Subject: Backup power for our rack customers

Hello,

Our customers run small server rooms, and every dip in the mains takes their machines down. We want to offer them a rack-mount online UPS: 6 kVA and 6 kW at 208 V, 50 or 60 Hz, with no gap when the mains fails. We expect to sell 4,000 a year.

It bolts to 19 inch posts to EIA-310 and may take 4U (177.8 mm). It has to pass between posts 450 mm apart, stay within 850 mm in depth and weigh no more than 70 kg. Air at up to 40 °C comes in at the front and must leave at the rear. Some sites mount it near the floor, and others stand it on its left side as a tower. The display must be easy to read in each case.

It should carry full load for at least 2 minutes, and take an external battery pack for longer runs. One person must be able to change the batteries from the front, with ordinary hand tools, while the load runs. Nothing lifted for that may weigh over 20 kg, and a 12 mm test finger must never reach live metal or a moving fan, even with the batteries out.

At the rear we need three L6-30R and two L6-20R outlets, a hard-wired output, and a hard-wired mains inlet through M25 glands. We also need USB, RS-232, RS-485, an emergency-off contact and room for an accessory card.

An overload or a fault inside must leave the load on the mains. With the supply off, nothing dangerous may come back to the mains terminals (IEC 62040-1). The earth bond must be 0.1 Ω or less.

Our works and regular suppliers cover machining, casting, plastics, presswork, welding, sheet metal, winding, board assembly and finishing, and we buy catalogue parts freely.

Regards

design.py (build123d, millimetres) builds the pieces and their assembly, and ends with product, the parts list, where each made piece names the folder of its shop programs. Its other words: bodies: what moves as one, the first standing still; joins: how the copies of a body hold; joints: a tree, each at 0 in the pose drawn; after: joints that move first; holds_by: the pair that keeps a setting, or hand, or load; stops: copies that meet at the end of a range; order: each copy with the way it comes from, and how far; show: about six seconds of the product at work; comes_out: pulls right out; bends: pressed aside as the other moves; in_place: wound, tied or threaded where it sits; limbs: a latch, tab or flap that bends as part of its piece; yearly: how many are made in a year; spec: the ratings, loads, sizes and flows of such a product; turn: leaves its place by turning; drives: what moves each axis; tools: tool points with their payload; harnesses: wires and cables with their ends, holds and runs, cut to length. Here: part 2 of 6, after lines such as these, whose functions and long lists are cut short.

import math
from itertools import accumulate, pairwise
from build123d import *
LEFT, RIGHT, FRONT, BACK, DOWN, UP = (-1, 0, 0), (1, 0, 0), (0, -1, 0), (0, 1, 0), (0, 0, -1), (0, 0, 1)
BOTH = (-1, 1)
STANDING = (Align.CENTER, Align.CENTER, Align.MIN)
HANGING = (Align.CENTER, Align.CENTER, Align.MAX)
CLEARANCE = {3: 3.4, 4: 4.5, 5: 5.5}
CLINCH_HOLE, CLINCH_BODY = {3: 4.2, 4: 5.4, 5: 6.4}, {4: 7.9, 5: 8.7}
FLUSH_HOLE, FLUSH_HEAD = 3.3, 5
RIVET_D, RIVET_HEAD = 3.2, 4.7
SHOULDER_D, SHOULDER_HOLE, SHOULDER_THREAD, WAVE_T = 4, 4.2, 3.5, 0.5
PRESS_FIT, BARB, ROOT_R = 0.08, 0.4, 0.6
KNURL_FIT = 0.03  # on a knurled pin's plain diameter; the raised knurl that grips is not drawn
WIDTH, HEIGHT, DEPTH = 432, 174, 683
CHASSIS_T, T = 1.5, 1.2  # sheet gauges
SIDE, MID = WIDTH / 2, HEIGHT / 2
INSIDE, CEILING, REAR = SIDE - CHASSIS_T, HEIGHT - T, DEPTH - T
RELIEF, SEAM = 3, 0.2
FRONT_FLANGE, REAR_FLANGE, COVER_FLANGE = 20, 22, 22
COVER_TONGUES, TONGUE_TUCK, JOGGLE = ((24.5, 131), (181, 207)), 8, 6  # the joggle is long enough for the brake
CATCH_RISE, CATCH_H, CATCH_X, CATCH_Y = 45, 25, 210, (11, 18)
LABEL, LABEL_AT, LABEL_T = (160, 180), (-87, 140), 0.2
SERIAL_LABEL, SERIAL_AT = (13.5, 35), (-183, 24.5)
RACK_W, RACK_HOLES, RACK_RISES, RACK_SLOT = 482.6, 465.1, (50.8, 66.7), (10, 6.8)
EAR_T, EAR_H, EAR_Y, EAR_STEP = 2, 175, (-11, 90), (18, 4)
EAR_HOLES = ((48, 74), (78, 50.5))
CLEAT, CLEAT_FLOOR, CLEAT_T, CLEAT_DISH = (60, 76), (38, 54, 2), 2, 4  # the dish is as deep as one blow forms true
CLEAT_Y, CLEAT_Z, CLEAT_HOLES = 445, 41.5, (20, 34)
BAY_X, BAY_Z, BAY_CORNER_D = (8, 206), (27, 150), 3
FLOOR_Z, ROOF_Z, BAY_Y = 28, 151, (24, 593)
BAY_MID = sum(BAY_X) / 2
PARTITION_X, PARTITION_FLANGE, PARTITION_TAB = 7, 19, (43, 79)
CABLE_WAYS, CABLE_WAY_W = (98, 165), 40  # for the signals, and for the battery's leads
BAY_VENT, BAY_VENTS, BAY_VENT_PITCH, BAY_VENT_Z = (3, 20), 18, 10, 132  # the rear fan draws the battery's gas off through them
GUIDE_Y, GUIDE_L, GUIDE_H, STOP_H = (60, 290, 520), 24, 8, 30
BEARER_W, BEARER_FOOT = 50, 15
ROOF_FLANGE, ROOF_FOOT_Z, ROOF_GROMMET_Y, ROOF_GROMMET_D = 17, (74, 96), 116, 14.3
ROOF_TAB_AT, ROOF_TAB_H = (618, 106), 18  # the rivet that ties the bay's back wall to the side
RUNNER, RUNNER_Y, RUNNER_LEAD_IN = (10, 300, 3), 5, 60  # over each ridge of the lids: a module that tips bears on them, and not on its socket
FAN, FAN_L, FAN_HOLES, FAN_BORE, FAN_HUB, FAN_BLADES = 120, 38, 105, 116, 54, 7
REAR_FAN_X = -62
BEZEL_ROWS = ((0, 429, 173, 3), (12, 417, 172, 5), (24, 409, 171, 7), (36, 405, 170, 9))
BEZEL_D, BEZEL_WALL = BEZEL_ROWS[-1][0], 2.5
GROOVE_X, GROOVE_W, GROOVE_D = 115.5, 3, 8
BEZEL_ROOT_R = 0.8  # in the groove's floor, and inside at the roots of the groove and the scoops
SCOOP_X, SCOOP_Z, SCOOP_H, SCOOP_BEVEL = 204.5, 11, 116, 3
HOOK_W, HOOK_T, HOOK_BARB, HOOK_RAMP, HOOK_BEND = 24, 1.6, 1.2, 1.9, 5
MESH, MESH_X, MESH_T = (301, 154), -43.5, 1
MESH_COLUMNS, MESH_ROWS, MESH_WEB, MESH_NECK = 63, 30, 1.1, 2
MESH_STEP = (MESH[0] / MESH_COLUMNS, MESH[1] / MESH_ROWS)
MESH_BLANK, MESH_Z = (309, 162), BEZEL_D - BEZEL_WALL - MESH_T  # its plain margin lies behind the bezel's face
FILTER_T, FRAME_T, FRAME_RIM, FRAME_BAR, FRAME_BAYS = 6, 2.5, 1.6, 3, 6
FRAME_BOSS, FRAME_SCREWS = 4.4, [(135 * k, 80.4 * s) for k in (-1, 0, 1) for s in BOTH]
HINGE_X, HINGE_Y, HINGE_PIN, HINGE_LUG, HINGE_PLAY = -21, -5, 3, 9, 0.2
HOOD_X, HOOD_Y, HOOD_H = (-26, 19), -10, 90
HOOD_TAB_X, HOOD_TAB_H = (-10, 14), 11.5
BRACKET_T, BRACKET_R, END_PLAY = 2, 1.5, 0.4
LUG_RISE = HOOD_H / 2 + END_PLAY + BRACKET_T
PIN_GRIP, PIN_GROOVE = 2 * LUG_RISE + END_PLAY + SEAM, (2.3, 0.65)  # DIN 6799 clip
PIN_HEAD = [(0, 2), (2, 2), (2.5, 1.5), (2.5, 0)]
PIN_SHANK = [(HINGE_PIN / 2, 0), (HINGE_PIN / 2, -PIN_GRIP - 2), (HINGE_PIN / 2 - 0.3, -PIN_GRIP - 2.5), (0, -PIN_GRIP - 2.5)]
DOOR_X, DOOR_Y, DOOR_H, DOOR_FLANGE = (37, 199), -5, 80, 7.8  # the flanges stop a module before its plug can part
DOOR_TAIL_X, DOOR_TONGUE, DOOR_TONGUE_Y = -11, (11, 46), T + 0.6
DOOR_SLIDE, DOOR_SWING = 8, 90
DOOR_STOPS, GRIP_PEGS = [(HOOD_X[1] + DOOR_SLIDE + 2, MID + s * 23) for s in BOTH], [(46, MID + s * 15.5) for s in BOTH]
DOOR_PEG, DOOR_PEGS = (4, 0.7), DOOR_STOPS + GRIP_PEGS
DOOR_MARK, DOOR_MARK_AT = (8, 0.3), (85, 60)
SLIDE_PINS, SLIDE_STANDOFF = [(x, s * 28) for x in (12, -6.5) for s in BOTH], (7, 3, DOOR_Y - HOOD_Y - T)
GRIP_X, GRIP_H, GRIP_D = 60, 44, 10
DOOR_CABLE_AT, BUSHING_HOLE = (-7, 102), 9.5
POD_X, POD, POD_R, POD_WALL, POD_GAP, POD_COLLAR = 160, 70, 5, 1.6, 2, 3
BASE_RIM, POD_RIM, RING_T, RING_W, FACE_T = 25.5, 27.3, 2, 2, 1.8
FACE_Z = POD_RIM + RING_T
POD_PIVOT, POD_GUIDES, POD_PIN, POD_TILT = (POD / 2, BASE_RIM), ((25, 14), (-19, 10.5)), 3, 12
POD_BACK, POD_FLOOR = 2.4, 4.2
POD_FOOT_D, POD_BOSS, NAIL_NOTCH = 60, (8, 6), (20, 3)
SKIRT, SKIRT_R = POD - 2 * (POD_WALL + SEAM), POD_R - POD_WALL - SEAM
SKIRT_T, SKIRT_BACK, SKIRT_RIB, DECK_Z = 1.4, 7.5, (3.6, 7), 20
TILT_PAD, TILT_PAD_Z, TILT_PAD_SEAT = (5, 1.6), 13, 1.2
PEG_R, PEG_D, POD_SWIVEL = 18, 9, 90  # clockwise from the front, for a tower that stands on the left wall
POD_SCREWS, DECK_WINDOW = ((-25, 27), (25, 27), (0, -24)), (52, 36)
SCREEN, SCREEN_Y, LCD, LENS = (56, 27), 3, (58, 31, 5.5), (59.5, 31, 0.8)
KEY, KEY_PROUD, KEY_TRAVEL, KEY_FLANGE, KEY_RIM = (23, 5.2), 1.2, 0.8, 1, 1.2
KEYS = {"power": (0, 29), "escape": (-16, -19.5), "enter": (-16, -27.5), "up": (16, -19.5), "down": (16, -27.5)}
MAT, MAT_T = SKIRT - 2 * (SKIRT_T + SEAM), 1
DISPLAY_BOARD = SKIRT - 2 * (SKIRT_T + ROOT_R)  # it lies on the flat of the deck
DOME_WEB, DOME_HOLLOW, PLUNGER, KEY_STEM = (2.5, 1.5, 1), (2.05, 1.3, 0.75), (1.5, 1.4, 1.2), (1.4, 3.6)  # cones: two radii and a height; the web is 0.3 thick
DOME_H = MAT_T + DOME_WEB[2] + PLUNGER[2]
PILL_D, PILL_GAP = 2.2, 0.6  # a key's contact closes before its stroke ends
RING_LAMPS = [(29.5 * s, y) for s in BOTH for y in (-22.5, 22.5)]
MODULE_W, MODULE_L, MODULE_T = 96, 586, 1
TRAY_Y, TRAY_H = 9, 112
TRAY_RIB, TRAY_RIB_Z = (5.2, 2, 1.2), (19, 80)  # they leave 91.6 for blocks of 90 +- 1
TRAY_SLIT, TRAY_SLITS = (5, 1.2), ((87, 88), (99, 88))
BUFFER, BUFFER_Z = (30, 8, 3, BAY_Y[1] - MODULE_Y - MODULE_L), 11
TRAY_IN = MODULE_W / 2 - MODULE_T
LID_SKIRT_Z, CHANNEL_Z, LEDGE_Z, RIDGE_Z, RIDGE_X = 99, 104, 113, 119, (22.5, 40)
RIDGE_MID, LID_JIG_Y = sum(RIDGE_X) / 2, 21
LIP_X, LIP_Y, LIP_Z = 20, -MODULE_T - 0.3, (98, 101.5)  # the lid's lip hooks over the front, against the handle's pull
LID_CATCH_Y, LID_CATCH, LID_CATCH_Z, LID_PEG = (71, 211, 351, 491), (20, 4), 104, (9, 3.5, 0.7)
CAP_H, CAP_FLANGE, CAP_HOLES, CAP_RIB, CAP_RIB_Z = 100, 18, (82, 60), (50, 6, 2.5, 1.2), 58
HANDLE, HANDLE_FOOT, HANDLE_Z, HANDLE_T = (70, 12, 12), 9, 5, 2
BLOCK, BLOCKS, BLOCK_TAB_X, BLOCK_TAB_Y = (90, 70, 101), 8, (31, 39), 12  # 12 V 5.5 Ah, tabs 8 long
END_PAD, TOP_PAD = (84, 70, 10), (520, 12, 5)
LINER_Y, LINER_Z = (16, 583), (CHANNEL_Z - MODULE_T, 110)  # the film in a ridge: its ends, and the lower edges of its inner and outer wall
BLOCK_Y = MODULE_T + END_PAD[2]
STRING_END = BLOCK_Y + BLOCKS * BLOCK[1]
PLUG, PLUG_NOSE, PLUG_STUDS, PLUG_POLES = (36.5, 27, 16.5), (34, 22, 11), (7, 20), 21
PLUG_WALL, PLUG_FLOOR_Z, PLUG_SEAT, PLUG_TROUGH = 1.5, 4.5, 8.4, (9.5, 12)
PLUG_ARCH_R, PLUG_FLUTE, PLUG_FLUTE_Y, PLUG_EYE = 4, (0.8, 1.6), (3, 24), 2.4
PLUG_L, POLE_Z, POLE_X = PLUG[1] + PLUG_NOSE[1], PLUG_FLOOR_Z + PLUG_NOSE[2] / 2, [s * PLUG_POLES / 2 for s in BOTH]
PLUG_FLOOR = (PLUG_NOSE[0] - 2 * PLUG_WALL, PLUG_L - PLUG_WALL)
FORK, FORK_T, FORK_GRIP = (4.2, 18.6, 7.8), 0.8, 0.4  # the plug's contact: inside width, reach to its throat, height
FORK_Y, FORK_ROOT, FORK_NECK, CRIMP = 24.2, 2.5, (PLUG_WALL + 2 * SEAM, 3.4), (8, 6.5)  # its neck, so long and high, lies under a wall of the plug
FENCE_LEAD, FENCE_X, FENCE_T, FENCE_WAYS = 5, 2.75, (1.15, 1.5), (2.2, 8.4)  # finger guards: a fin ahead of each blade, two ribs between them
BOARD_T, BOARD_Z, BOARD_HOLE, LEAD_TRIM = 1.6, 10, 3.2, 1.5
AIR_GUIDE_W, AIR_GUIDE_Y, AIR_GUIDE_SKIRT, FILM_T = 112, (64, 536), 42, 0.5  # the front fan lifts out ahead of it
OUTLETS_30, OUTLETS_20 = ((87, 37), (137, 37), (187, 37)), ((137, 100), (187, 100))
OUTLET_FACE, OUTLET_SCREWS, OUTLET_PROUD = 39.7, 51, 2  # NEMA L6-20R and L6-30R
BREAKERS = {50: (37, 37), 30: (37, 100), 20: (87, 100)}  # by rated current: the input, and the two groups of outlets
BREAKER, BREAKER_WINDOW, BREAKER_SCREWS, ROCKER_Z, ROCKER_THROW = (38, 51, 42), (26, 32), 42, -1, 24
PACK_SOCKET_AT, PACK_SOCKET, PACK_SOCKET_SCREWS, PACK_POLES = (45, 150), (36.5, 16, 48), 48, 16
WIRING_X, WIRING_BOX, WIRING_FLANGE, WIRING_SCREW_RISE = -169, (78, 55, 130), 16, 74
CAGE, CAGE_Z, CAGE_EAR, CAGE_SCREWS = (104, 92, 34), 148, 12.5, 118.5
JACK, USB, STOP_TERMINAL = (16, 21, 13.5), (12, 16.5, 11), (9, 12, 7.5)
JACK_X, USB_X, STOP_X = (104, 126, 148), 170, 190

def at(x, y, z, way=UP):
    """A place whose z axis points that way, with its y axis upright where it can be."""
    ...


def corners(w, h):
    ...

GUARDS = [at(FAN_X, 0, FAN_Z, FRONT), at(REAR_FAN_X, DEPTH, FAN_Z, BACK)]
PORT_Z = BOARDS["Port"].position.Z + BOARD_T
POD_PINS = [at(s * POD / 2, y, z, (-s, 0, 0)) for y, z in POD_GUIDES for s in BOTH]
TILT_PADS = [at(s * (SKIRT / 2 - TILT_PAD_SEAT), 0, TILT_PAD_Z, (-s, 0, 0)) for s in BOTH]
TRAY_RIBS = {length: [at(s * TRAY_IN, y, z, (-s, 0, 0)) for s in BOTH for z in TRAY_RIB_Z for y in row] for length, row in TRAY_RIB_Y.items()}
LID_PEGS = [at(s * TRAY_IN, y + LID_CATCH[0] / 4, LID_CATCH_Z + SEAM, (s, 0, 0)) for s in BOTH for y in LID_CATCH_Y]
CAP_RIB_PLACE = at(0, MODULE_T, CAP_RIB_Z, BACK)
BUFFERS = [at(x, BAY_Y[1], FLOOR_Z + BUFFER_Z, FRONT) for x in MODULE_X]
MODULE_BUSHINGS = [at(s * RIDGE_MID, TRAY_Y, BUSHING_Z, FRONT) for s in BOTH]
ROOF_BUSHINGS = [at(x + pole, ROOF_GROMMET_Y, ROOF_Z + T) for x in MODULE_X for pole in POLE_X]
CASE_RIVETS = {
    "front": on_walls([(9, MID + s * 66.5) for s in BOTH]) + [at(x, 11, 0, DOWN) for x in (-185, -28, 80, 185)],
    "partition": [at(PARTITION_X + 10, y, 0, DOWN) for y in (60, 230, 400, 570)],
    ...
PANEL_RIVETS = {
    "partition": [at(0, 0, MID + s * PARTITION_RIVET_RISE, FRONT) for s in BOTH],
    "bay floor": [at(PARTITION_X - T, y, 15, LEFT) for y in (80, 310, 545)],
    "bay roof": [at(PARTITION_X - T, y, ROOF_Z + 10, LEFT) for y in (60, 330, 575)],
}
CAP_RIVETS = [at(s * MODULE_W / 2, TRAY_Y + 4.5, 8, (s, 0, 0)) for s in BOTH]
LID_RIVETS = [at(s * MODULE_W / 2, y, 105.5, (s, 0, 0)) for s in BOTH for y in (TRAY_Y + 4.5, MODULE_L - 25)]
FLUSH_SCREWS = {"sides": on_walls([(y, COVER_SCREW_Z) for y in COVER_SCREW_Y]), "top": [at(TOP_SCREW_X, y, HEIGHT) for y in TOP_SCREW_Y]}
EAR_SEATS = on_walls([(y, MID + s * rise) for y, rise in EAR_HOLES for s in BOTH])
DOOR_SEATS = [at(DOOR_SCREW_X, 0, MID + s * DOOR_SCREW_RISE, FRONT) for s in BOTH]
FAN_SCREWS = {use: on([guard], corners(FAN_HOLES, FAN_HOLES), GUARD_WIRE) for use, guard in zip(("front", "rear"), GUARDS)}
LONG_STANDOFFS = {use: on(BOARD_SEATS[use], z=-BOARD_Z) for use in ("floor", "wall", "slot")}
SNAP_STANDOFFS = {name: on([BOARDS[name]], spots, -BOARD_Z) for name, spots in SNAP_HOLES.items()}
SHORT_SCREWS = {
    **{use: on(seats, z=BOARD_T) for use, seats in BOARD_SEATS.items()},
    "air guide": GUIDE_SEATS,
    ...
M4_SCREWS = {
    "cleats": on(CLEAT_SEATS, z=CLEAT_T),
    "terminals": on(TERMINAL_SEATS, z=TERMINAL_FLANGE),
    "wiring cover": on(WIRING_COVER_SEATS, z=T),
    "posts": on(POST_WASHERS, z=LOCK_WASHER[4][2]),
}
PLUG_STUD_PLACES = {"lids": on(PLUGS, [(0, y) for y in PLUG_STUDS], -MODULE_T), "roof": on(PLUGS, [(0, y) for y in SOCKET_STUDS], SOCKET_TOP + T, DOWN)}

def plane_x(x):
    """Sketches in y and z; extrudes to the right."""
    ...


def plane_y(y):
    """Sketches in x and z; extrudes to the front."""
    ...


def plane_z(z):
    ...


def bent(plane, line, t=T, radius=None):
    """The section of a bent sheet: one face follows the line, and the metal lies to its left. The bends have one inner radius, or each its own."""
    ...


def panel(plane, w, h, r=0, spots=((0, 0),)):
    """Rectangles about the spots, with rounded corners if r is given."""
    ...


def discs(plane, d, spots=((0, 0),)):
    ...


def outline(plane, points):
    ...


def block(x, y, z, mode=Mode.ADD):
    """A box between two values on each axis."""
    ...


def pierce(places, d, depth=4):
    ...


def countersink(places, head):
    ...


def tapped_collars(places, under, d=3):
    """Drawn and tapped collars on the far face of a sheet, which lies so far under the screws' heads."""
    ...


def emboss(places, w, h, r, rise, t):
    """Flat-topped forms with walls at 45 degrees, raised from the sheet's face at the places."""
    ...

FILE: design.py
def make_front_panel():
    flat = INSIDE - RELIEF
    with BuildPart() as front:
        extrude(bent(plane_x(0), [(FRONT_FLANGE, HEIGHT), (0, HEIGHT), (0, CHASSIS_T), (FRONT_FLANGE, CHASSIS_T)]), flat, both=True)
        sides = [(-INSIDE, FRONT_FLANGE), (-INSIDE, 0), (INSIDE, 0), (INSIDE, FRONT_FLANGE)]
        extrude(bent(plane_z(CHASSIS_T + RELIEF), sides), HEIGHT - CHASSIS_T - 2 * RELIEF)
        block((SEAM - INSIDE, INSIDE - SEAM), (RELIEF, FRONT_FLANGE), (CEILING, HEIGHT))
        hooks = [(x, MID + rise) for x, rise in corners(WIDTH, 2 * CATCH_RISE)]
        extrude(panel(plane_y(FRONT_FLANGE), 2 * (SIDE - CATCH_X), CATCH_H, spots=hooks), FRONT_FLANGE, mode=Mode.SUBTRACT)
        block(BAY_X, (0, T), BAY_Z, Mode.SUBTRACT)
        extrude(discs(plane_y(T), BAY_CORNER_D, [(x, z) for x in BAY_X for z in BAY_Z]), T, mode=Mode.SUBTRACT)
        slot = BRACKET_T + BRACKET_R + END_PLAY  # passes a lug of the hinge bracket, and its bend
        lugs = [(HINGE_X, MID + s * (LUG_RISE + END_PLAY - slot / 2)) for s in BOTH]
        extrude(panel(plane_y(T), HINGE_LUG + 2 * SEAM, slot, spots=lugs), T, mode=Mode.SUBTRACT)
        pierce(GUARDS[:1], FAN_BORE)
        pierce(FAN_SCREWS["front"], CLEARANCE[5])
        pierce(DOOR_SEATS, CLEARANCE[4])
        extrude(discs(plane_y(T), BUSHING_HOLE, [DOOR_CABLE_AT]), T, mode=Mode.SUBTRACT)
        pierce(CASE_RIVETS["front"], FLUSH_HOLE)
        countersink(PANEL_RIVETS["partition"], RIVET_HEAD)
    return front.part


def make_top_cover():
    edge, flange_end = FRONT_FLANGE + SEAM, DEPTH - REAR_FLANGE - TONGUE_TUCK - 2
    root = edge + JOGGLE + 1
    with BuildPart() as cover:
        hem = HEIGHT - COVER_FLANGE
        extrude(bent(plane_y(flange_end), [(INSIDE, hem), (INSIDE, HEIGHT), (-INSIDE, HEIGHT), (-INSIDE, hem)]), flange_end - edge)
        block((RELIEF - INSIDE, INSIDE - RELIEF), (flange_end, DEPTH), (CEILING, HEIGHT))
        block((SEAM - INSIDE, INSIDE - SEAM), (flange_end + T, DEPTH), (CEILING, HEIGHT))
        joggle = [(FRONT_FLANGE - TONGUE_TUCK, CEILING - T), (edge + 0.3, CEILING - T), (edge + JOGGLE, CEILING), (root, CEILING)]
        nut_y, nut_rise = EAR_HOLES[0]
        for s in BOTH:
            for a, b in COVER_TONGUES:  # joggled to tuck under the front panel's flange
                block((s * (a - T), s * (b + T)), (edge, root), (CEILING, HEIGHT), Mode.SUBTRACT)
                extrude(bent(plane_x(s * a), joggle), s * (b - a))
            block((s * INSIDE, s * (INSIDE - T)), (nut_y - TONGUE_TUCK - 7, nut_y + 6), (hem, MID + nut_rise + 5), Mode.SUBTRACT)
        tapped_collars(FLUSH_SCREWS["sides"], CHASSIS_T + T)
        countersink(FLUSH_SCREWS["top"], FLUSH_HEAD)
    return cover.part


def make_rear_panel():
    face, y, play = plane_y(DEPTH), DEPTH - REAR_FLANGE, 0.5
    with BuildPart() as rear:
        extrude(bent(plane_x(0), [(y, CHASSIS_T), (DEPTH, CHASSIS_T), (DEPTH, CEILING), (y, CEILING)]), INSIDE - RELIEF, both=True)
        extrude(bent(plane_z(CHASSIS_T + RELIEF), [(INSIDE, y), (INSIDE, DEPTH), (-INSIDE, DEPTH), (-INSIDE, y)]), CEILING - CHASSIS_T - 2 * RELIEF)
        with BuildSketch(face):
            with Locations(*OUTLETS_30, *OUTLETS_20):
                Circle((OUTLET_FACE + play) / 2)
            with Locations(*BREAKERS.values()):
                Rectangle(BREAKER_WINDOW[0] + play, BREAKER_WINDOW[1] + play)
            with Locations(PACK_SOCKET_AT):
                Rectangle(PACK_SOCKET[0] + play, PACK_SOCKET[1] + play)
            with Locations((WIRING_X, MID)):
                RectangleRounded(WIRING_BOX[0] - 6, WIRING_BOX[2] - 6, 3)
            with Locations((REAR_FAN_X, CAGE_Z)):
                Rectangle(CAGE[0] - 2 * T, CAGE[2] - 2 * T)
            for (w, _, h), places in ((JACK, JACK_X), (USB, [USB_X]), (STOP_TERMINAL, [STOP_X])):
                with Locations(*[(x, PORT_Z + h / 2) for x in places]):
                    Rectangle(w + 2 * play, h + 2 * play)
        extrude(amount=T, mode=Mode.SUBTRACT)
        pierce(GUARDS[1:], FAN_BORE)
        pierce(FAN_SCREWS["rear"], CLEARANCE[5])
        pierce(M4_SCREWS["wiring cover"], CLEARANCE[4])
        pierce([p for use in ("outlets", "breakers", "pack socket", "pack cover", "slot cover", "card cage") for p in SHORT_SCREWS[use]], CLEARANCE[3])
        pierce(CASE_RIVETS["rear"], FLUSH_HOLE)
    return rear.part


def make_right_ear():
    (face, end), (step_y, step) = EAR_Y, EAR_STEP
    with BuildPart() as ear:
        extrude(bent(Plane.XY, [(SIDE, end), (SIDE, face), (RACK_W / 2, face)], EAR_T, radius=1.5), EAR_H)
        for z in (0, EAR_H - step):
            block((SIDE, SIDE + EAR_T), (step_y, end), (z, z + step), Mode.SUBTRACT)
        fillet(ear.edges().filter_by(Axis.Y).group_by(Axis.X)[-1], 2)
        fillet(ear.edges().filter_by(Axis.X).group_by(Axis.Y)[-1], 5)
        with BuildSketch(plane_y(face + EAR_T)):
            with Locations(*[(RACK_HOLES / 2, MID + s * rise) for rise in RACK_RISES for s in BOTH]):
                SlotOverall(*RACK_SLOT)
        extrude(amount=EAR_T, mode=Mode.SUBTRACT)
        pierce(EAR_SEATS, CLEARANCE[5])
    return ear.part


def make_left_ear():
    with BuildPart() as ear:
        mirror(make_right_ear(), Plane.YZ)
    return ear.part


def make_rail_cleat():
    with BuildPart() as cleat:
        extrude(panel(plane_z(CLEAT_DISH), *CLEAT, 5), CLEAT_T)
        emboss([at(0, 0, CLEAT_DISH, DOWN)], *CLEAT_FLOOR, CLEAT_DISH, CLEAT_T)
        pierce(corners(*CLEAT_HOLES), CLEARANCE[4])
    return cleat.part


def cut_sheet(w, h, t, r=0, holes=(), d=0):
    """A flat piece of film, foam, laminate or sheet, lying on z = 0."""
    with BuildPart() as sheet:
        extrude(panel(Plane.XY, w, h, r), t)
        if holes:
            pierce(holes, d)
    return sheet.part


def make_rating_label():
    return cut_sheet(*LABEL, LABEL_T, 4)


def make_serial_label():
    return cut_sheet(*SERIAL_LABEL, LABEL_T, 1)


# Battery bay

def make_partition():
    web, lip, start, end = PARTITION_X - T, PARTITION_X + PARTITION_FLANGE, BAY_Y[0] + 10, BAY_Y[1]
    with BuildPart() as partition:
        extrude(bent(plane_y(end), [(lip, CEILING), (web, CEILING), (web, CHASSIS_T), (lip, CHASSIS_T)]), end - start)
        block((web, PARTITION_X), (T + RELIEF, start), (CHASSIS_T + RELIEF, CEILING - RELIEF))
        tab = [(PARTITION_X - PARTITION_FLANGE, T), (PARTITION_X, T), (PARTITION_X, start)]
        for s in BOTH:
            extrude(bent(plane_z(MID + s * PARTITION_TAB[0]), tab), s * (PARTITION_TAB[1] - PARTITION_TAB[0]))
        for y in CABLE_WAYS:
            block((web, lip), (y - CABLE_WAY_W / 2, y + CABLE_WAY_W / 2), (ROOF_Z + T, CEILING), Mode.SUBTRACT)
        tapped_collars(FLUSH_SCREWS["top"], 2 * T)
        pierce(CASE_RIVETS["partition"] + PANEL_RIVETS["partition"], FLUSH_HOLE)
        countersink(PANEL_RIVETS["bay floor"] + PANEL_RIVETS["bay roof"], RIVET_HEAD)
        pierce(DOOR_SEATS, CLINCH_HOLE[4])
        pierce(LONG_STANDOFFS["wall"], CLINCH_HOLE[3])
        pierce(sum(SNAP_STANDOFFS.values(), []), CLINCH_HOLE[4])
    return partition.part


def make_bay_floor():
    (start, end), under, hem = BAY_Y, FLOOR_Z - T, 5
    with BuildPart() as floor:
        extrude(bent(plane_y(end - 2), [(INSIDE, hem), (INSIDE, FLOOR_Z), (PARTITION_X, FLOOR_Z), (PARTITION_X, hem)]), end - 2 - start)
        rear_stop = [(T + SEAM, under), (end + T, under), (end + T, FLOOR_Z + STOP_H)]
        extrude(bent(plane_x(PARTITION_X + RELIEF), rear_stop), BAY_X[1] - PARTITION_X - RELIEF)
        emboss(BUFFERS, *BUFFER, T)  # the modules come home against these
        for a, b in ((start - 5, EAR_Y[1]), (CLEAT_Y - 20, CLEAT_Y + 20)):  # room for the wall's clinch nuts
            extrude(panel(plane_z(hem), 2 * (INSIDE - BAY_X[1]), b - a, 4, [(INSIDE, (a + b) / 2)]), FLOOR_Z, mode=Mode.SUBTRACT)
        x = BAY_MID - T / 2
        for y in GUIDE_Y:  # lanced guides between the modules
            block((x - GUIDE_H, x), (y, y + GUIDE_L), (under, FLOOR_Z), Mode.SUBTRACT)
            block((x, x + T), (y, y + GUIDE_L), (under, FLOOR_Z + GUIDE_H))
        pierce(CASE_RIVETS["bay floor"] + PANEL_RIVETS["bay floor"], FLUSH_HOLE)
    return floor.part


def make_bay_bearer():
    x, foot, top = BEARER_W / 2, BEARER_W / 2 + BEARER_FOOT, FLOOR_Z - T - CHASSIS_T
    with BuildPart() as bearer:
        extrude(bent(plane_y(0), [(foot, T), (x, T), (x, top), (-x, top), (-x, T), (-foot, T)]), BAY_Y[0] - BAY_Y[1] + RELIEF)
    return bearer.part


def make_bay_roof():
    (start, end), (low, high), step = BAY_Y, ROOF_FOOT_Z, INSIDE - T - BAY_X[1]
    with BuildPart() as roof:
        section = [(PARTITION_X, ROOF_Z + ROOF_FLANGE), (PARTITION_X, ROOF_Z), (BAY_X[1], ROOF_Z), (BAY_X[1], high + step), (INSIDE - T, high), (INSIDE - T, low)]
        extrude(bent(plane_y(end - 2), section), end - 2 - start)
        # the deck runs on to the front panel and folds down behind the modules, so that no hand gets out of the bay
        wall = [(T + SEAM, ROOF_Z), (end, ROOF_Z), (end, FLOOR_Z + STOP_H + 1)]
        extrude(bent(plane_x(PARTITION_X + RELIEF), wall), BAY_X[1] - PARTITION_X - 2 * RELIEF)
        wing = (BAY_X[1] - RELIEF, INSIDE - T - RELIEF)
        block(wing, (RELIEF, start - RELIEF), (ROOF_Z, ROOF_Z + T))
        block(wing, (end, end + T), (wall[-1][1], high + step))
        tab = [(wing[0], end), (INSIDE, end), (INSIDE, ROOF_TAB_AT[0] + ROOF_TAB_H / 2)]
        extrude(bent(plane_z(ROOF_TAB_AT[1]), tab), ROOF_TAB_H / 2, both=True)
        for y in CABLE_WAYS:
            block((PARTITION_X, PARTITION_X + 7), (y - CABLE_WAY_W / 2, y + CABLE_WAY_W / 2), (ROOF_Z, CEILING), Mode.SUBTRACT)
        block((BAY_X[1], INSIDE), (start, EAR_Y[1]), (low, high + step + RELIEF), Mode.SUBTRACT)  # passes the ear's clinch nuts
        with BuildSketch(plane_y(end + T)), Locations((BAY_MID, BAY_VENT_Z)), GridLocations(BAY_VENT_PITCH, 0, BAY_VENTS, 1):
            SlotOverall(*BAY_VENT[::-1], rotation=90)
        extrude(amount=T, mode=Mode.SUBTRACT)
        pierce(ROOF_BUSHINGS, ROOF_GROMMET_D)
        pierce(PLUG_STUD_PLACES["roof"], 3)
        pierce(CASE_RIVETS["bay roof"] + PANEL_RIVETS["bay roof"], FLUSH_HOLE)
    return roof.part


def make_bay_runner():
    w, length, t = RUNNER
    lead_in = t / 2 * math.tan(math.radians(RUNNER_LEAD_IN))
    with BuildPart() as runner:
        extrude(outline(Plane.YZ, [(-lead_in, t / 2), (lead_in, -t / 2), (length, -t / 2), (length, t / 2)]), w / 2, both=True)
    return runner.part


# Bezel

def groove_section(wall):
    """The upright groove, or with a wall the ridge that it makes behind the face."""
    top, floor, half = BEZEL_D - wall, BEZEL_D - GROOVE_D - wall, GROOVE_W / 2 + 0.8 * wall
    with BuildSketch(Plane.XZ) as section:
        with Locations((GROOVE_X, floor)):
            Trapezoid(2 * half, GROOVE_D, 89, rotation=180, align=(Align.CENTER, Align.MAX))
        fillet(section.vertices().group_by(Axis.Y)[0], BEZEL_ROOT_R + 0.8 * wall)
        if wall:
            with Locations((GROOVE_X, top)):
                Rectangle(2 * (half + wall), wall, align=(Align.CENTER, Align.MIN))
            fillet([section.vertices().sort_by_distance((GROOVE_X + s * half, top))[0] for s in BOTH], BEZEL_ROOT_R)
    return section.sketch


def finger_scoops(wall):
    """The hollow in each side of the bezel, or with a wall the bulge that it makes inside."""
    foot = SCOOP_Z - 0.4 * wall
    with BuildPart() as scoops:
        rims = panel(plane_z(foot), 30 + 2 * wall, SCOOP_H + 2 * wall, 5 + wall, [(s * (SCOOP_X + 15), 0) for s in BOTH])
        extrude(rims, BEZEL_D, taper=-1)
        extrude(rims, -SCOOP_BEVEL - 0.6 * wall, taper=45)
        fillet(scoops.edges().filter_by(Plane.XY).filter_by_position(Axis.Z, 0, foot + SEAM), BEZEL_WALL / 2 + wall)
    return scoops.part


def bezel_body(wall):
    """The bezel's flared outer form, or with a wall the room inside it."""
    scoops = finger_scoops(wall)
    with BuildPart() as body:
        loft([panel(plane_z(z), w - 2.2 * wall, h - 2 * wall, r - wall) for z, w, h, r in BEZEL_ROWS])
        if wall:
            split(bisect_by=plane_z(BEZEL_D - wall), keep=Keep.BOTTOM)
            fillet(body.edges().group_by(Axis.Z)[-1], 2 * ROOT_R)
        add(scoops, mode=Mode.SUBTRACT)
        if wall:
            roots = [(s * (SCOOP_X + 2 * SCOOP_BEVEL), 0, SCOOP_Z - SCOOP_BEVEL - wall) for s in BOTH]
            fillet([body.edges().sort_by_distance(root)[0] for root in roots], BEZEL_ROOT_R)
        extrude(groove_section(wall), HEIGHT, both=True, mode=Mode.SUBTRACT)
    return body.part


def make_bezel():
    back, window, pod = BEZEL_D - BEZEL_WALL, POD + 2 * POD_GAP, [(POD_X, 0)]
    with BuildPart() as bezel:
        add(bezel_body(0))
        add(bezel_body(BEZEL_WALL), mode=Mode.SUBTRACT)
        # display window, with a collar
        extrude(panel(plane_z(back), window + 3.6, window + 3.6, POD_R + 3, pod), -POD_COLLAR)
        fillet(bezel.edges(Select.LAST).group_by(Axis.Z)[-1], ROOT_R)
        extrude(panel(plane_z(BEZEL_D), window, window, POD_R + 1, pod), -7, taper=1, mode=Mode.SUBTRACT)
        # mesh window, and bosses on the long walls for the filter's frame
        extrude(panel(plane_z(back), *MESH, spots=[(MESH_X, 0)]), BEZEL_WALL, taper=-1, mode=Mode.SUBTRACT)
        bosses = [(MESH_X + x, y) for x, y in FRAME_SCREWS]
        extrude(discs(plane_z(back), FRAME_BOSS, bosses), -MESH_T - FILTER_T, taper=0.5)
        extrude(panel(plane_z(back), 2.4, 2, spots=[(x, y + math.copysign(2.2, y)) for x, y in bosses]), -MESH_T - FILTER_T, taper=0.5)
        extrude(discs(plane_z(MESH_Z - FILTER_T), 1.7, bosses), FILTER_T + MESH_T + 0.7, mode=Mode.SUBTRACT)
        # four hooks, ramped both ways so that the bezel pulls off
        x, (near, far) = INSIDE - SEAM, CATCH_Y
        hook = [(x - HOOK_T, 0), (x - HOOK_T + SEAM, -far - 1), (x - 0.6, -far - 1), (x + HOOK_BARB, 3 - far), (x + HOOK_BARB, -near - HOOK_RAMP), (x, SEAM - near), (x, 0)]
        for s, rise in corners(2, 2 * CATCH_RISE):
            extrude(outline(plane_y(rise), [(s * u, v) for u, v in hook]), HOOK_W / 2, both=True)
            fillet(bezel.edges().sort_by_distance((s * (x - HOOK_T), rise, 0))[0], ROOT_R)
    return bezel.part


def mesh_cells():
    """The corners of each six-sided opening; those along the rim are halves."""
    half_w, half_h = MESH[0] / 2, MESH[1] / 2
    step_x, step_y = MESH_STEP
    slope = (step_y - MESH_NECK) / step_x
    wide = step_x - MESH_WEB / 2
    tip = step_y - MESH_NECK / 2 - MESH_WEB / 2 * math.hypot(1, slope)
    neck = tip - wide * slope
    cell = [(wide, -neck), (wide, neck), (0, tip), (-wide, neck), (-wide, -neck), (0, -tip)]
    cells = []
    for row in range(MESH_ROWS + 1):
        for column in range(1 - row % 2, MESH_COLUMNS + 1, 2):
            x, y = column * step_x - half_w, row * step_y - half_h
            kept = [(x + u, min(max(y + v, -half_h), half_h)) for u, v in cell if abs(x + u) < half_w + 1]
            cells.append(kept)
    return cells


def make_mesh():
    with BuildSketch() as blank:
        RectangleRounded(*MESH_BLANK, 5)
        with Locations(*FRAME_SCREWS):  # notches place it on the bezel's bosses
            Rectangle(FRAME_BOSS + 2 * SEAM, FRAME_BOSS + 2 * SEAM, mode=Mode.SUBTRACT)
    with BuildPart() as mesh:
        extrude(Face(blank.wire(), [Wire.make_polygon(cell) for cell in mesh_cells()]), MESH_T, dir=UP)
    return mesh.part


def make_dust_filter():
    return cut_sheet(MESH[0] + 2, MESH[1] + 2, FILTER_T, 2)


def make_filter_frame():
    """Its bars carry the foam, and its rim presses the mesh's margin to the bezel."""
    (w, h), pitch = (size - 1 for size in MESH_BLANK), MESH[0] / FRAME_BAYS
    with BuildPart() as frame:
        extrude(panel(plane_z(-FRAME_T), w, h, 4.5), FRAME_T + FILTER_T, taper=1)
        extrude(panel(plane_z(FILTER_T), w - 2 * FRAME_RIM, h - 2 * FRAME_RIM, 3), -FILTER_T, taper=1, mode=Mode.SUBTRACT)
        fillet(frame.edges().filter_by_position(Axis.Z, 0, 0), ROOT_R)
        extrude(panel(plane_z(FILTER_T), 2 * FRAME_BOSS, 2 * FRAME_BOSS, spots=FRAME_SCREWS), -FILTER_T, taper=1, mode=Mode.SUBTRACT)
        extrude(panel(plane_z(-FRAME_T), 8, FRAME_BOSS, 1, FRAME_SCREWS), FRAME_T, taper=1)
        bays = [((k - (FRAME_BAYS - 1) / 2) * pitch, 0) for k in range(FRAME_BAYS)]
        extrude(panel(Plane.XY, pitch - FRAME_BAR, MESH[1] - FRAME_BAR, 3, bays), -FRAME_T, taper=1, mode=Mode.SUBTRACT)
        pierce(FRAME_SCREWS, 2.4)
    return frame.part


# Battery door

def make_hinge_bracket():
    tip, back, low, high = HINGE_Y - HINGE_LUG / 2, T + BRACKET_T, MID - LUG_RISE, MID + LUG_RISE
    with BuildPart() as bracket:
        extrude(bent(plane_x(HINGE_X), [(tip, low), (back, low), (back, high), (tip, high)], BRACKET_T, BRACKET_R), HINGE_LUG / 2, both=True)
        fillet(bracket.edges().filter_by(Axis.Z).group_by(Axis.Y)[0], 4)
        block((HINGE_X - 12, HINGE_X), (T, back), (low + 8, high - 8))  # land for the spot welds
        pierce([(HINGE_X, HINGE_Y, MID)], HINGE_PIN + HINGE_PLAY, MID)
    return bracket.part


def make_hinge_cover():
    (left, right), inner = HOOD_X, HOOD_Y + T
    low, high, flat = MID - HOOD_H / 2 + T, MID + HOOD_H / 2 - T, HOOD_H / 2 - RELIEF
    with BuildPart() as hood:
        extrude(bent(plane_x(left + 1), [(-RELIEF, low), (inner, low), (inner, high), (-RELIEF, high)]), right - RELIEF - left - 1)
        tabs = [(0, low - T - HOOD_TAB_H), (0, low), (inner, low), (inner, high), (0, high), (0, high + T + HOOD_TAB_H)]
        extrude(bent(plane_x(HOOD_TAB_X[0]), tabs), HOOD_TAB_X[1] - HOOD_TAB_X[0])
        ends = hood.edges().filter_by(Axis.Y).group_by(Axis.Z)
        fillet(ends[0] + ends[-1], 3)
        extrude(bent(plane_z(MID), [(left, HOOD_Y), (right, HOOD_Y), (right, DOOR_Y - SEAM)]), flat, both=True)
        for z in (low - T, high):  # eyes for the pin
            extrude(panel(plane_z(z), 8, 6.4, 3, [(HINGE_X, HINGE_Y + 0.8)]), T)
        extrude(panel(plane_y(inner), 8, 56, 1, [(left, MID)]), T, mode=Mode.SUBTRACT)
        extrude(panel(plane_y(inner), 9, 2.5, spots=[(8, MID + 5)]), T, mode=Mode.SUBTRACT)  # sight slot
        pierce([(HINGE_X, HINGE_Y, MID)], HINGE_PIN + HINGE_PLAY, MID)
        pierce(DOOR_SEATS, CLEARANCE[4])
    return hood.part


def make_hinge_pin():
    with BuildPart() as pin:
        revolve(outline(Plane.XZ, PIN_HEAD + PIN_SHANK), Axis.Z)
        extrude(discs(plane_z(-PIN_GRIP), HINGE_PIN), -PIN_GROOVE[1], mode=Mode.SUBTRACT)
        extrude(discs(plane_z(-PIN_GRIP), PIN_GROOVE[0]), -PIN_GROOVE[1])
    return pin.part


def make_door():
    (left, right), back, flat = DOOR_X, DOOR_Y + T, DOOR_H / 2 - RELIEF
    low, high, edge = MID - DOOR_H / 2, MID + DOOR_H / 2, DOOR_Y + DOOR_FLANGE
    reach, tongue = DOOR_TONGUE
    with BuildPart() as door:
        extrude(bent(plane_x(left), [(edge, high), (DOOR_Y, high), (DOOR_Y, low), (edge, low)]), right - RELIEF - left)
        extrude(bent(plane_z(MID), [(DOOR_TAIL_X, DOOR_Y), (right, DOOR_Y), (right, edge)]), flat, both=True)
        # the tongue locks behind the edge of the bay's opening
        block((right - RELIEF, right), (DOOR_Y, edge), (MID - tongue / 2 - T, MID + tongue / 2 + T), Mode.SUBTRACT)
        extrude(bent(plane_z(MID), [(left, DOOR_Y), (right, DOOR_Y), (right, DOOR_TONGUE_Y), (right + reach, DOOR_TONGUE_Y)]), tongue / 2, both=True)
        ends = door.edges().filter_by(Axis.Y).group_by(Axis.X)
        fillet(ends[0] + ends[-1], 4)
        with BuildSketch(plane_y(back)):
            with Locations(*[(x + DOOR_SLIDE / 2, MID + rise) for x, rise in SLIDE_PINS]):
                SlotCenterToCenter(DOOR_SLIDE, SHOULDER_HOLE)
            with Locations((POD_X, MID)):
                Circle(SHOULDER_HOLE / 2)
            with BuildLine(mode=Mode.PRIVATE) as swing:
                CenterArc((POD_X, MID), PEG_R, 180, -POD_SWIVEL)
            SlotArc(swing.edge(), PEG_D + 2 * SEAM)
            with Locations((92, MID + 22)):
                Circle(CLEARANCE[4] / 2)
        extrude(amount=T, mode=Mode.SUBTRACT)
        for (d, rise), spots in ((DOOR_PEG, DOOR_PEGS), (DOOR_MARK, [DOOR_MARK_AT])):  # half-sheared pegs, and a shallow disc
            extrude(discs(plane_y(DOOR_Y), d, spots), rise)
            extrude(discs(plane_y(back), d, spots), rise, mode=Mode.SUBTRACT)
    return door.part


def make_door_grip():
    with BuildPart() as grip:
        extrude(bent(plane_z(MID), [(GRIP_X, DOOR_Y - GRIP_D), (GRIP_X, DOOR_Y), (DOOR_X[0], DOOR_Y)]), GRIP_H / 2, both=True)
        fillet(grip.edges().filter_by(Axis.X).group_by(Axis.Y)[0], 1.5)
        extrude(discs(plane_y(DOOR_Y), DOOR_PEG[0] + SEAM, GRIP_PEGS), T, mode=Mode.SUBTRACT)  # the door's pegs place it for welding
    return grip.part


# Display

def tilt_slots():
    with BuildSketch(Plane.YZ) as slots:
        for guide in POD_GUIDES:
            swing = Vector(guide) - Vector(POD_PIVOT)
            with BuildLine(mode=Mode.PRIVATE) as arc:
                CenterArc(POD_PIVOT, swing.length, math.degrees(math.atan2(swing.Y, swing.X)) - POD_TILT, POD_TILT)
            SlotArc(arc.edge(), POD_PIN + SEAM / 2)
    return slots.sketch

def base_pocket():
    bore = POD - 2 * POD_WALL
    with BuildPart() as pocket:
        extrude(panel(plane_z(BASE_RIM), bore, bore, POD_R - POD_WALL), POD_FLOOR - BASE_RIM, taper=0.5)
        fillet(pocket.edges().group_by(Axis.Z)[0], ROOT_R)
    return pocket.part


def make_display_base():
    (notch_w, notch_d), pocket = NAIL_NOTCH, base_pocket()
    with BuildPart() as base:
        extrude(panel(plane_z(BASE_RIM), POD, POD, POD_R), POD_BACK - BASE_RIM, taper=0.5)
        fillet(base.edges().group_by(Axis.Z)[0], POD_WALL)
        add(pocket, mode=Mode.SUBTRACT)
        chamfer(base.faces().sort_by(Axis.Z)[-1].inner_wires()[0].edges(), ROOT_R - SEAM)  # clears the root of the housing's flange
        extrude(discs(plane_z(POD_BACK), POD_FOOT_D), -POD_BACK, taper=2)  # it turns on a ring
        extrude(discs(Plane.XY, POD_FOOT_D - 2 * POD_WALL), POD_BACK, taper=2, mode=Mode.SUBTRACT)
        for z in (0, POD_BOSS[1]):
            extrude(discs(plane_z(POD_BACK), POD_BOSS[0]), z - POD_BACK, taper=1)
        fillet(base.edges().filter_by_position(Axis.Z, POD_FLOOR - SEAM, POD_FLOOR + SEAM).sort_by_distance((0, 0, POD_FLOOR))[0], ROOT_R)
        extrude(discs(plane_z(POD_BACK), PEG_D, [(-PEG_R, 0)]), -POD_BACK - 2, taper=0.5)  # hollow peg: stops the swivel and passes the cable
        extrude(discs(plane_z(POD_FLOOR), PEG_D - 2.4, [(-PEG_R, 0)]), -POD_FLOOR - 2, taper=0.5, mode=Mode.SUBTRACT)
        extrude(discs(Plane.XY, 3.98), POD_BOSS[1], taper=0.5, mode=Mode.SUBTRACT)  # for the heat-set insert
        extrude(panel(plane_z(BASE_RIM), notch_w, 4 * POD_WALL, spots=[(0, -POD / 2)]), -notch_d, taper=10, mode=Mode.SUBTRACT)
        extrude(tilt_slots(), POD, both=True, mode=Mode.SUBTRACT)
    return base.part


def housing_pocket():
    """The room behind the deck. Ribs on its sides take the pins and the pads."""
    (rib, rib_w), bore, deck, chin = SKIRT_RIB, SKIRT - 2 * SKIRT_T - SEAM, DECK_Z - POD_WALL, 2.4
    with BuildPart() as pocket:
        extrude(panel(plane_z(SKIRT_BACK), bore, bore - chin, SKIRT_R - SKIRT_T, [(0, chin / 2)]), deck - SKIRT_BACK, taper=0.5)
        fillet(pocket.edges().group_by(Axis.Z)[-1], ROOT_R)
        ribs = [(s * SKIRT / 2, y) for s in BOTH for y, _ in (*POD_GUIDES, (0, TILT_PAD_Z))]
        extrude(panel(plane_z(deck), 2 * rib, rib_w, 1, ribs), SKIRT_BACK - deck, taper=0.5, mode=Mode.SUBTRACT)
    return pocket.part


def make_display_housing():
    bore, deck, reach, pocket = SKIRT - 2 * SKIRT_T + SEAM, DECK_Z - POD_WALL, (POD + SKIRT) / 2, housing_pocket()
    with BuildPart() as housing:
        for z in (BASE_RIM, deck, SKIRT_BACK):  # the skirt's underside follows an arc about the pivot
            draft, lift = (BASE_RIM - z) / 100, reach - math.sqrt(reach ** 2 - (BASE_RIM - z) ** 2)
            with BuildSketch(plane_z(z)), Locations((0, lift / 2)):
                RectangleRounded(SKIRT - 2 * draft, SKIRT - 2 * draft - lift, SKIRT_R)
        loft(ruled=True)
        extrude(panel(plane_z(POD_RIM), POD, POD, POD_R), BASE_RIM - POD_RIM)
        fillet(housing.faces().filter_by(Plane.XY).sort_by(Axis.Z)[-2].inner_wires()[0].edges(), ROOT_R)
        extrude(panel(plane_z(POD_RIM), bore, bore, SKIRT_R - SKIRT_T), DECK_Z - POD_RIM, taper=0.5, mode=Mode.SUBTRACT)
        fillet(housing.edges(Select.LAST).group_by(Axis.Z)[0], ROOT_R)
        add(pocket, mode=Mode.SUBTRACT)
        extrude(panel(plane_z(deck), *DECK_WINDOW, 3), POD_WALL, mode=Mode.SUBTRACT)
        extrude(discs(plane_z(deck), 2.4, POD_SCREWS), POD_WALL, mode=Mode.SUBTRACT)
        pierce(POD_PINS, POD_PIN - KNURL_FIT, 7)
        with Locations(*TILT_PADS):
            Cylinder(TILT_PAD[0] / 2 + SEAM, TILT_PAD[1], align=HANGING, mode=Mode.SUBTRACT)
    return housing.part


def make_light_ring():
    with BuildPart() as ring:
        extrude(panel(Plane.XY, POD, POD, POD_R), RING_T)
        extrude(panel(Plane.XY, POD - 2 * RING_W, POD - 2 * RING_W, POD_R - RING_W), RING_T, mode=Mode.SUBTRACT)
    return ring.part


def make_display_front():
    (lens_w, lens_h, lens_t), post, rib = LENS, FACE_Z - DECK_Z - BOARD_T, 1
    spigot = POD / 2 - RING_W - rib / 2 - 0.3
    with BuildPart() as front:
        extrude(panel(Plane.XY, POD, POD, POD_R), FACE_T)
        fillet(front.edges().group_by(Axis.Z)[-1], 1)
        extrude(panel(Plane.XY, rib, 50, spots=[(s * spigot, 0) for s in BOTH]), SEAM - RING_T)  # ribs that centre the light ring
        extrude(panel(Plane.XY, 10, rib, spots=corners(44, 2 * spigot)), SEAM - RING_T)
        extrude(discs(Plane.XY, 4.4, POD_SCREWS), -post, taper=1)
        fillet([edge for root in front.faces().filter_by(Plane.XY).sort_by(Axis.Z)[-2].inner_wires() for edge in root.edges()], ROOT_R / 2)
        extrude(discs(plane_z(-post), 1.8, POD_SCREWS), post, taper=0.6, mode=Mode.SUBTRACT)
        extrude(panel(Plane.XY, *SCREEN, ROOT_R, [(0, SCREEN_Y)]), FACE_T, mode=Mode.SUBTRACT)
        extrude(panel(plane_z(FACE_T), lens_w + SEAM, lens_h + SEAM, 1, [(0, SCREEN_Y)]), -lens_t, mode=Mode.SUBTRACT)  # the window lies flush
        extrude(panel(Plane.XY, KEY[0] + 2 * SEAM, KEY[1] + 2 * SEAM, 1.7, KEYS.values()), FACE_T, mode=Mode.SUBTRACT)
    return front.part


def make_display_window():
    return cut_sheet(*LENS, 1)


def make_key():
    """z = 0 is where the flange bears behind the display's front; the stem presses the dome, and the two legs end the stroke on the mat."""
    leg = FACE_Z - DECK_Z - BOARD_T - MAT_T - KEY_TRAVEL
    stem = FACE_Z - DECK_Z - BOARD_T - DOME_H + SEAM  # the dome presses on it at rest
    with BuildPart() as key:
        extrude(panel(Plane.XY, *KEY, 1.5), FACE_T + KEY_PROUD, taper=1)
        fillet(key.edges().group_by(Axis.Z)[-1], 0.5)
        extrude(panel(Plane.XY, KEY[0] + 2 * KEY_RIM, KEY[1] + KEY_RIM, 1.5), -KEY_FLANGE)
        extrude(discs(Plane.XY, 2, [(s * 10.6, 0) for s in BOTH]), -leg, taper=1)
        extrude(panel(plane_z(-KEY_FLANGE), *KEY_STEM, 0.4), KEY_FLANGE - stem, taper=1)
        extrude(panel(plane_z(-KEY_FLANGE), 8.6, 2.8, 0.8, [(s * 5, 0) for s in BOTH]), FACE_T + KEY_FLANGE, taper=1, mode=Mode.SUBTRACT)
    return key.part


def make_key_mat():
    """Each dome is a short plunger on a thin web, which folds until the pill under it lies on the board."""
    with BuildPart() as mat:
        extrude(panel(Plane.XY, MAT, MAT, 3), MAT_T)
        extrude(panel(Plane.XY, LCD[0] + 1, LCD[1] + 1, 0.5, [(0, SCREEN_Y)]), MAT_T, mode=Mode.SUBTRACT)
        extrude(panel(Plane.XY, 6, 5, 0.5, RING_LAMPS), MAT_T, mode=Mode.SUBTRACT)
        pierce(POD_SCREWS, 5)
        extrude(discs(Plane.XY, 2 * DOME_HOLLOW[0], KEYS.values()), MAT_T, mode=Mode.SUBTRACT)
        with Locations(*[(x, y, MAT_T) for x, y in KEYS.values()]):
            Cone(*DOME_WEB, align=STANDING)
            with Locations((0, 0, DOME_WEB[2])):
                Cone(*PLUNGER, align=STANDING)
            Cone(*DOME_HOLLOW, align=STANDING, mode=Mode.SUBTRACT)
        extrude(discs(plane_z(PILL_GAP), PILL_D, KEYS.values()), MAT_T + DOME_HOLLOW[2] - PILL_GAP)  # their faces are printed with carbon ink
    return mat.part


def make_display_board():
    return cut_sheet(DISPLAY_BOARD, DISPLAY_BOARD, BOARD_T, 3, POD_SCREWS, 2.4)


def make_lcd():
    return cut_sheet(*LCD)


# Battery module

def make_battery_tray():
    x = MODULE_W / 2
    with BuildPart() as tray:
        extrude(bent(plane_y(MODULE_L), [(-x, TRAY_H), (-x, 0), (x, 0), (x, TRAY_H)], MODULE_T), MODULE_L - TRAY_Y)
        for length, places in TRAY_RIBS.items():  # they stiffen the walls and centre the blocks
            emboss(places, length, *TRAY_RIB, MODULE_T)
        extrude(panel(Plane.YZ, *LID_CATCH, spots=[(y, LID_CATCH_Z) for y in LID_CATCH_Y[:-1]]), x, both=True, mode=Mode.SUBTRACT)
        # the last slot is only as long as its peg, and places the lid for riveting
        last = panel(Plane.YZ, LID_PEG[0] + SEAM, LID_CATCH[1], spots=[(LID_CATCH_Y[-1] + LID_CATCH[0] / 4, LID_CATCH_Z)])
        extrude(last, x, both=True, mode=Mode.SUBTRACT)
        extrude(discs(Plane.YZ, 3, [(TRAY_Y + 23, 8), (TRAY_Y + 11, 105)]), x, both=True, mode=Mode.SUBTRACT)  # jig holes
        extrude(panel(Plane.YZ, *TRAY_SLIT, spots=TRAY_SLITS), x, both=True, mode=Mode.SUBTRACT)
        countersink(CAP_RIVETS + LID_RIVETS, RIVET_HEAD)
    return tray.part


def make_battery_lid():
    (inner, outer), (span, width, rise) = RIDGE_X, LID_PEG
    half = [(TRAY_IN, LID_SKIRT_Z), (TRAY_IN, LEDGE_Z), (outer, LEDGE_Z), (outer, RIDGE_Z), (inner, RIDGE_Z), (inner, CHANNEL_Z)]
    with BuildPart() as lid:
        extrude(bent(plane_y(MODULE_L), half + [(-x, z) for x, z in half[::-1]], MODULE_T), MODULE_L - TRAY_Y)
        extrude(bent(Plane.YZ, [(TRAY_Y, CHANNEL_Z), (LIP_Y, CHANNEL_Z), (LIP_Y, LIP_Z[0])], MODULE_T), LIP_X, both=True)
        for place in LID_PEGS:  # lanced bridges that snap into the tray's slots
            for sink, mode in ((0, Mode.ADD), (MODULE_T, Mode.SUBTRACT)):
                arch = [(-span / 2, -sink), (span / 2, -sink), (span / 2 - rise, rise - sink), (rise - span / 2, rise - sink)]
                extrude(outline(Plane(place * Rot(X=90)), arch), width / 2, both=True, mode=mode)
        pierce([(0, y, CHANNEL_Z) for y in PLUG_STUDS], 3)
        pierce([(-RIDGE_MID, LID_JIG_Y, RIDGE_Z)], 3)  # jig hole
        pierce(LID_RIVETS, FLUSH_HOLE)
    return lid.part


def make_battery_front():
    t, flat, gap = MODULE_T, TRAY_IN - 2.5, MODULE_T + 0.3
    inner, outer = RIDGE_X
    with BuildPart() as front:
        extrude(bent(plane_z(t + 2.5), [(-TRAY_IN, CAP_FLANGE), (-TRAY_IN, 0), (TRAY_IN, 0), (TRAY_IN, CAP_FLANGE)], t), CAP_H - t - 5)
        extrude(bent(Plane.YZ, [(0, CAP_H / 2), (0, t), (BLOCK_Y - 1, t)], t), flat, both=True)
        horn = [(TRAY_Y, RIDGE_Z - gap), (TRAY_Y, CAP_H), (0, CAP_H), (0, CAP_H / 2)]
        for s in BOTH:  # horns that close the lid's ridges and carry the bushings
            extrude(bent(plane_x(s * (inner + gap)), horn, t), s * (flat - inner - gap))
            block((s * (outer - gap), s * flat), (TRAY_Y, TRAY_Y + t), (LEDGE_Z - gap, RIDGE_Z), Mode.SUBTRACT)
        block((-LIP_X, LIP_X), (0, t), (CAP_H / 2, LIP_Z[1]))
        emboss([CAP_RIB_PLACE], *CAP_RIB, t)
        extrude(panel(plane_y(t), HANDLE[0] + 2 * HANDLE_T, HANDLE[2] + SEAM, 0.5, [(0, HANDLE_Z + HANDLE[2] / 2)]), t, mode=Mode.SUBTRACT)
        extrude(discs(plane_y(t), 3.5, [(x, 56 + z) for x, z in corners(*CAP_HOLES)]), t, mode=Mode.SUBTRACT)  # vents
        pierce(MODULE_BUSHINGS, BUSHING_HOLE)
        pierce(CAP_RIVETS, FLUSH_HOLE)
    return front.part


def make_battery_back():
    t, gap, y = MODULE_T, MODULE_T + 0.3, MODULE_L - 13
    with BuildPart() as back:
        extrude(bent(plane_z(2 * t), [(TRAY_IN, y), (TRAY_IN, MODULE_L), (-TRAY_IN, MODULE_L), (-TRAY_IN, y)], t), LID_SKIRT_Z - 3 * t)
        flat, sheet = TRAY_IN - 2.5, (MODULE_L - t, MODULE_L)
        block((-flat, flat), sheet, (2 * t, CHANNEL_Z - gap))
        for s in BOTH:
            block((s * (RIDGE_X[0] + gap), s * flat), sheet, (2 * t, LEDGE_Z - gap))
            block((s * (RIDGE_X[0] + gap), s * (RIDGE_X[1] - gap)), sheet, (2 * t, RIDGE_Z - gap))
    return back.part


def make_battery_handle():
    """It comes out through a window of the front; its feet bear on the back of that sheet, and are spot welded there."""
    (w, reach, h), t = HANDLE, HANDLE_T
    half, radii = [(-w / 2 - HANDLE_FOOT, MODULE_T), (-w / 2, MODULE_T), (-w / 2, -reach)], [t, 2 * t]
    with BuildPart() as handle:
        extrude(bent(Plane.XY, half + [(-x, y) for x, y in half[::-1]], t, radii + radii[::-1]), h)
    return handle.part


def make_end_pad():
    return cut_sheet(*END_PAD, 2)


def make_back_pad():
    return cut_sheet(*END_PAD[:2], MODULE_L - MODULE_T - STRING_END - END_PAD[2], 2)


def make_top_pad():
    """It stands on edge under a ledge of the lid, squeezed by 1 to 3 on blocks of 101 +- 1."""
    return cut_sheet(*TOP_PAD, 2)


def make_lid_insulator():
    """A channel that lines the roof and both walls of a ridge; z = 0 is the face that sticks to the roof."""
    x, (inner, outer) = (RIDGE_X[1] - RIDGE_X[0]) / 2 - MODULE_T, (z - RIDGE_Z + MODULE_T for z in LINER_Z)
    with BuildPart() as liner:
        extrude(bent(Plane.XZ, [(x, outer), (x, 0), (-x, 0), (-x, inner)], FILM_T, radius=2 * FILM_T), (LINER_Y[1] - LINER_Y[0]) / 2, both=True)
    return liner.part


def make_battery_block():
    """Sealed lead-acid block with two push-on tabs, 6.3 x 0.8, that point inward."""
    (w, d, h), (tip, root) = BLOCK, BLOCK_TAB_X
    with BuildPart() as battery:
        extrude(panel(Plane.XY, w, d, 3), h)
        for s in BOTH:
            tab = [(root + 0.8, h), (root + 0.8, h + 4.4), (tip, h + 4.4), (tip, h + 3.6), (root, h + 3.6), (root, h)]
            extrude(outline(plane_y(BLOCK_TAB_Y), [(s * x, z) for x, z in tab]), 6.3 / 2, both=True)
    return battery.part


def lengthwise(z, w, y, xs=(0,), r=0):
    """Rectangles so wide that run between two values of y."""
    return panel(plane_z(z), w, y[1] - y[0], r, [(x, sum(y) / 2) for x in xs])


def plug_rooms():
    """The plug is open underneath: a rebate for its floor, a chamber for each contact with a slot for the blade, and a groove for the socket's ribs."""
    (w, length), low, back = PLUG_FLOOR, PLUG_FLOOR_Z + PLUG_WALL, PLUG[1]
    height, chamber, stop = PLUG_NOSE[2] - 2 * PLUG_WALL, w - PLUG_POLES - 0.4, FORK_Y - SEAM
    with BuildPart() as rooms:
        extrude(lengthwise(low, chamber, (stop, length - SEAM), POLE_X), height, taper=1)
        extrude(lengthwise(PLUG_FLOOR_Z, FENCE_WAYS[1], (back, PLUG_L + 1)), PLUG_WALL + height, taper=1)
        fillet(rooms.edges().filter_by(Axis.Y).group_by(Axis.Z)[-1], 1)
        extrude(lengthwise(low, chamber, (-3, stop - PLUG_WALL), POLE_X), height, taper=1)  # an arched way for each lead
        fillet(rooms.edges(Select.LAST).filter_by(Axis.Y).group_by(Axis.Z)[-1], PLUG_ARCH_R)
        extrude(panel(plane_y(PLUG_WALL), PLUG_EYE, 2.4 * PLUG_EYE, 1.1, [(0, low)]), 2 * PLUG_WALL)
        neck = lengthwise(low, FORK[0] + 2 * (FORK_T + SEAM), (stop - 3, stop + 1), POLE_X)  # the wall straddles the contact's neck, and holds it both ways
        extrude(neck, FORK_NECK[1] + SEAM, taper=1)
        extrude(panel(plane_z(low), 8.4, 1.8, spots=[(0, sum(PLUG_STUDS) / 2)]), PLUG_TROUGH[1] - PLUG_WALL - low, taper=1)
        extrude(lengthwise(0, w + SEAM, (-3, length + SEAM / 2)), low, taper=1)
        for x in POLE_X:
            funnel = [(-1, length - 1), (1, length - 1), (2.2, PLUG_L + 1), (-2.2, PLUG_L + 1)]
            extrude(outline(Plane((x, 0, 0)), funnel), low + height - SEAM, taper=0.6)
    return rooms.part
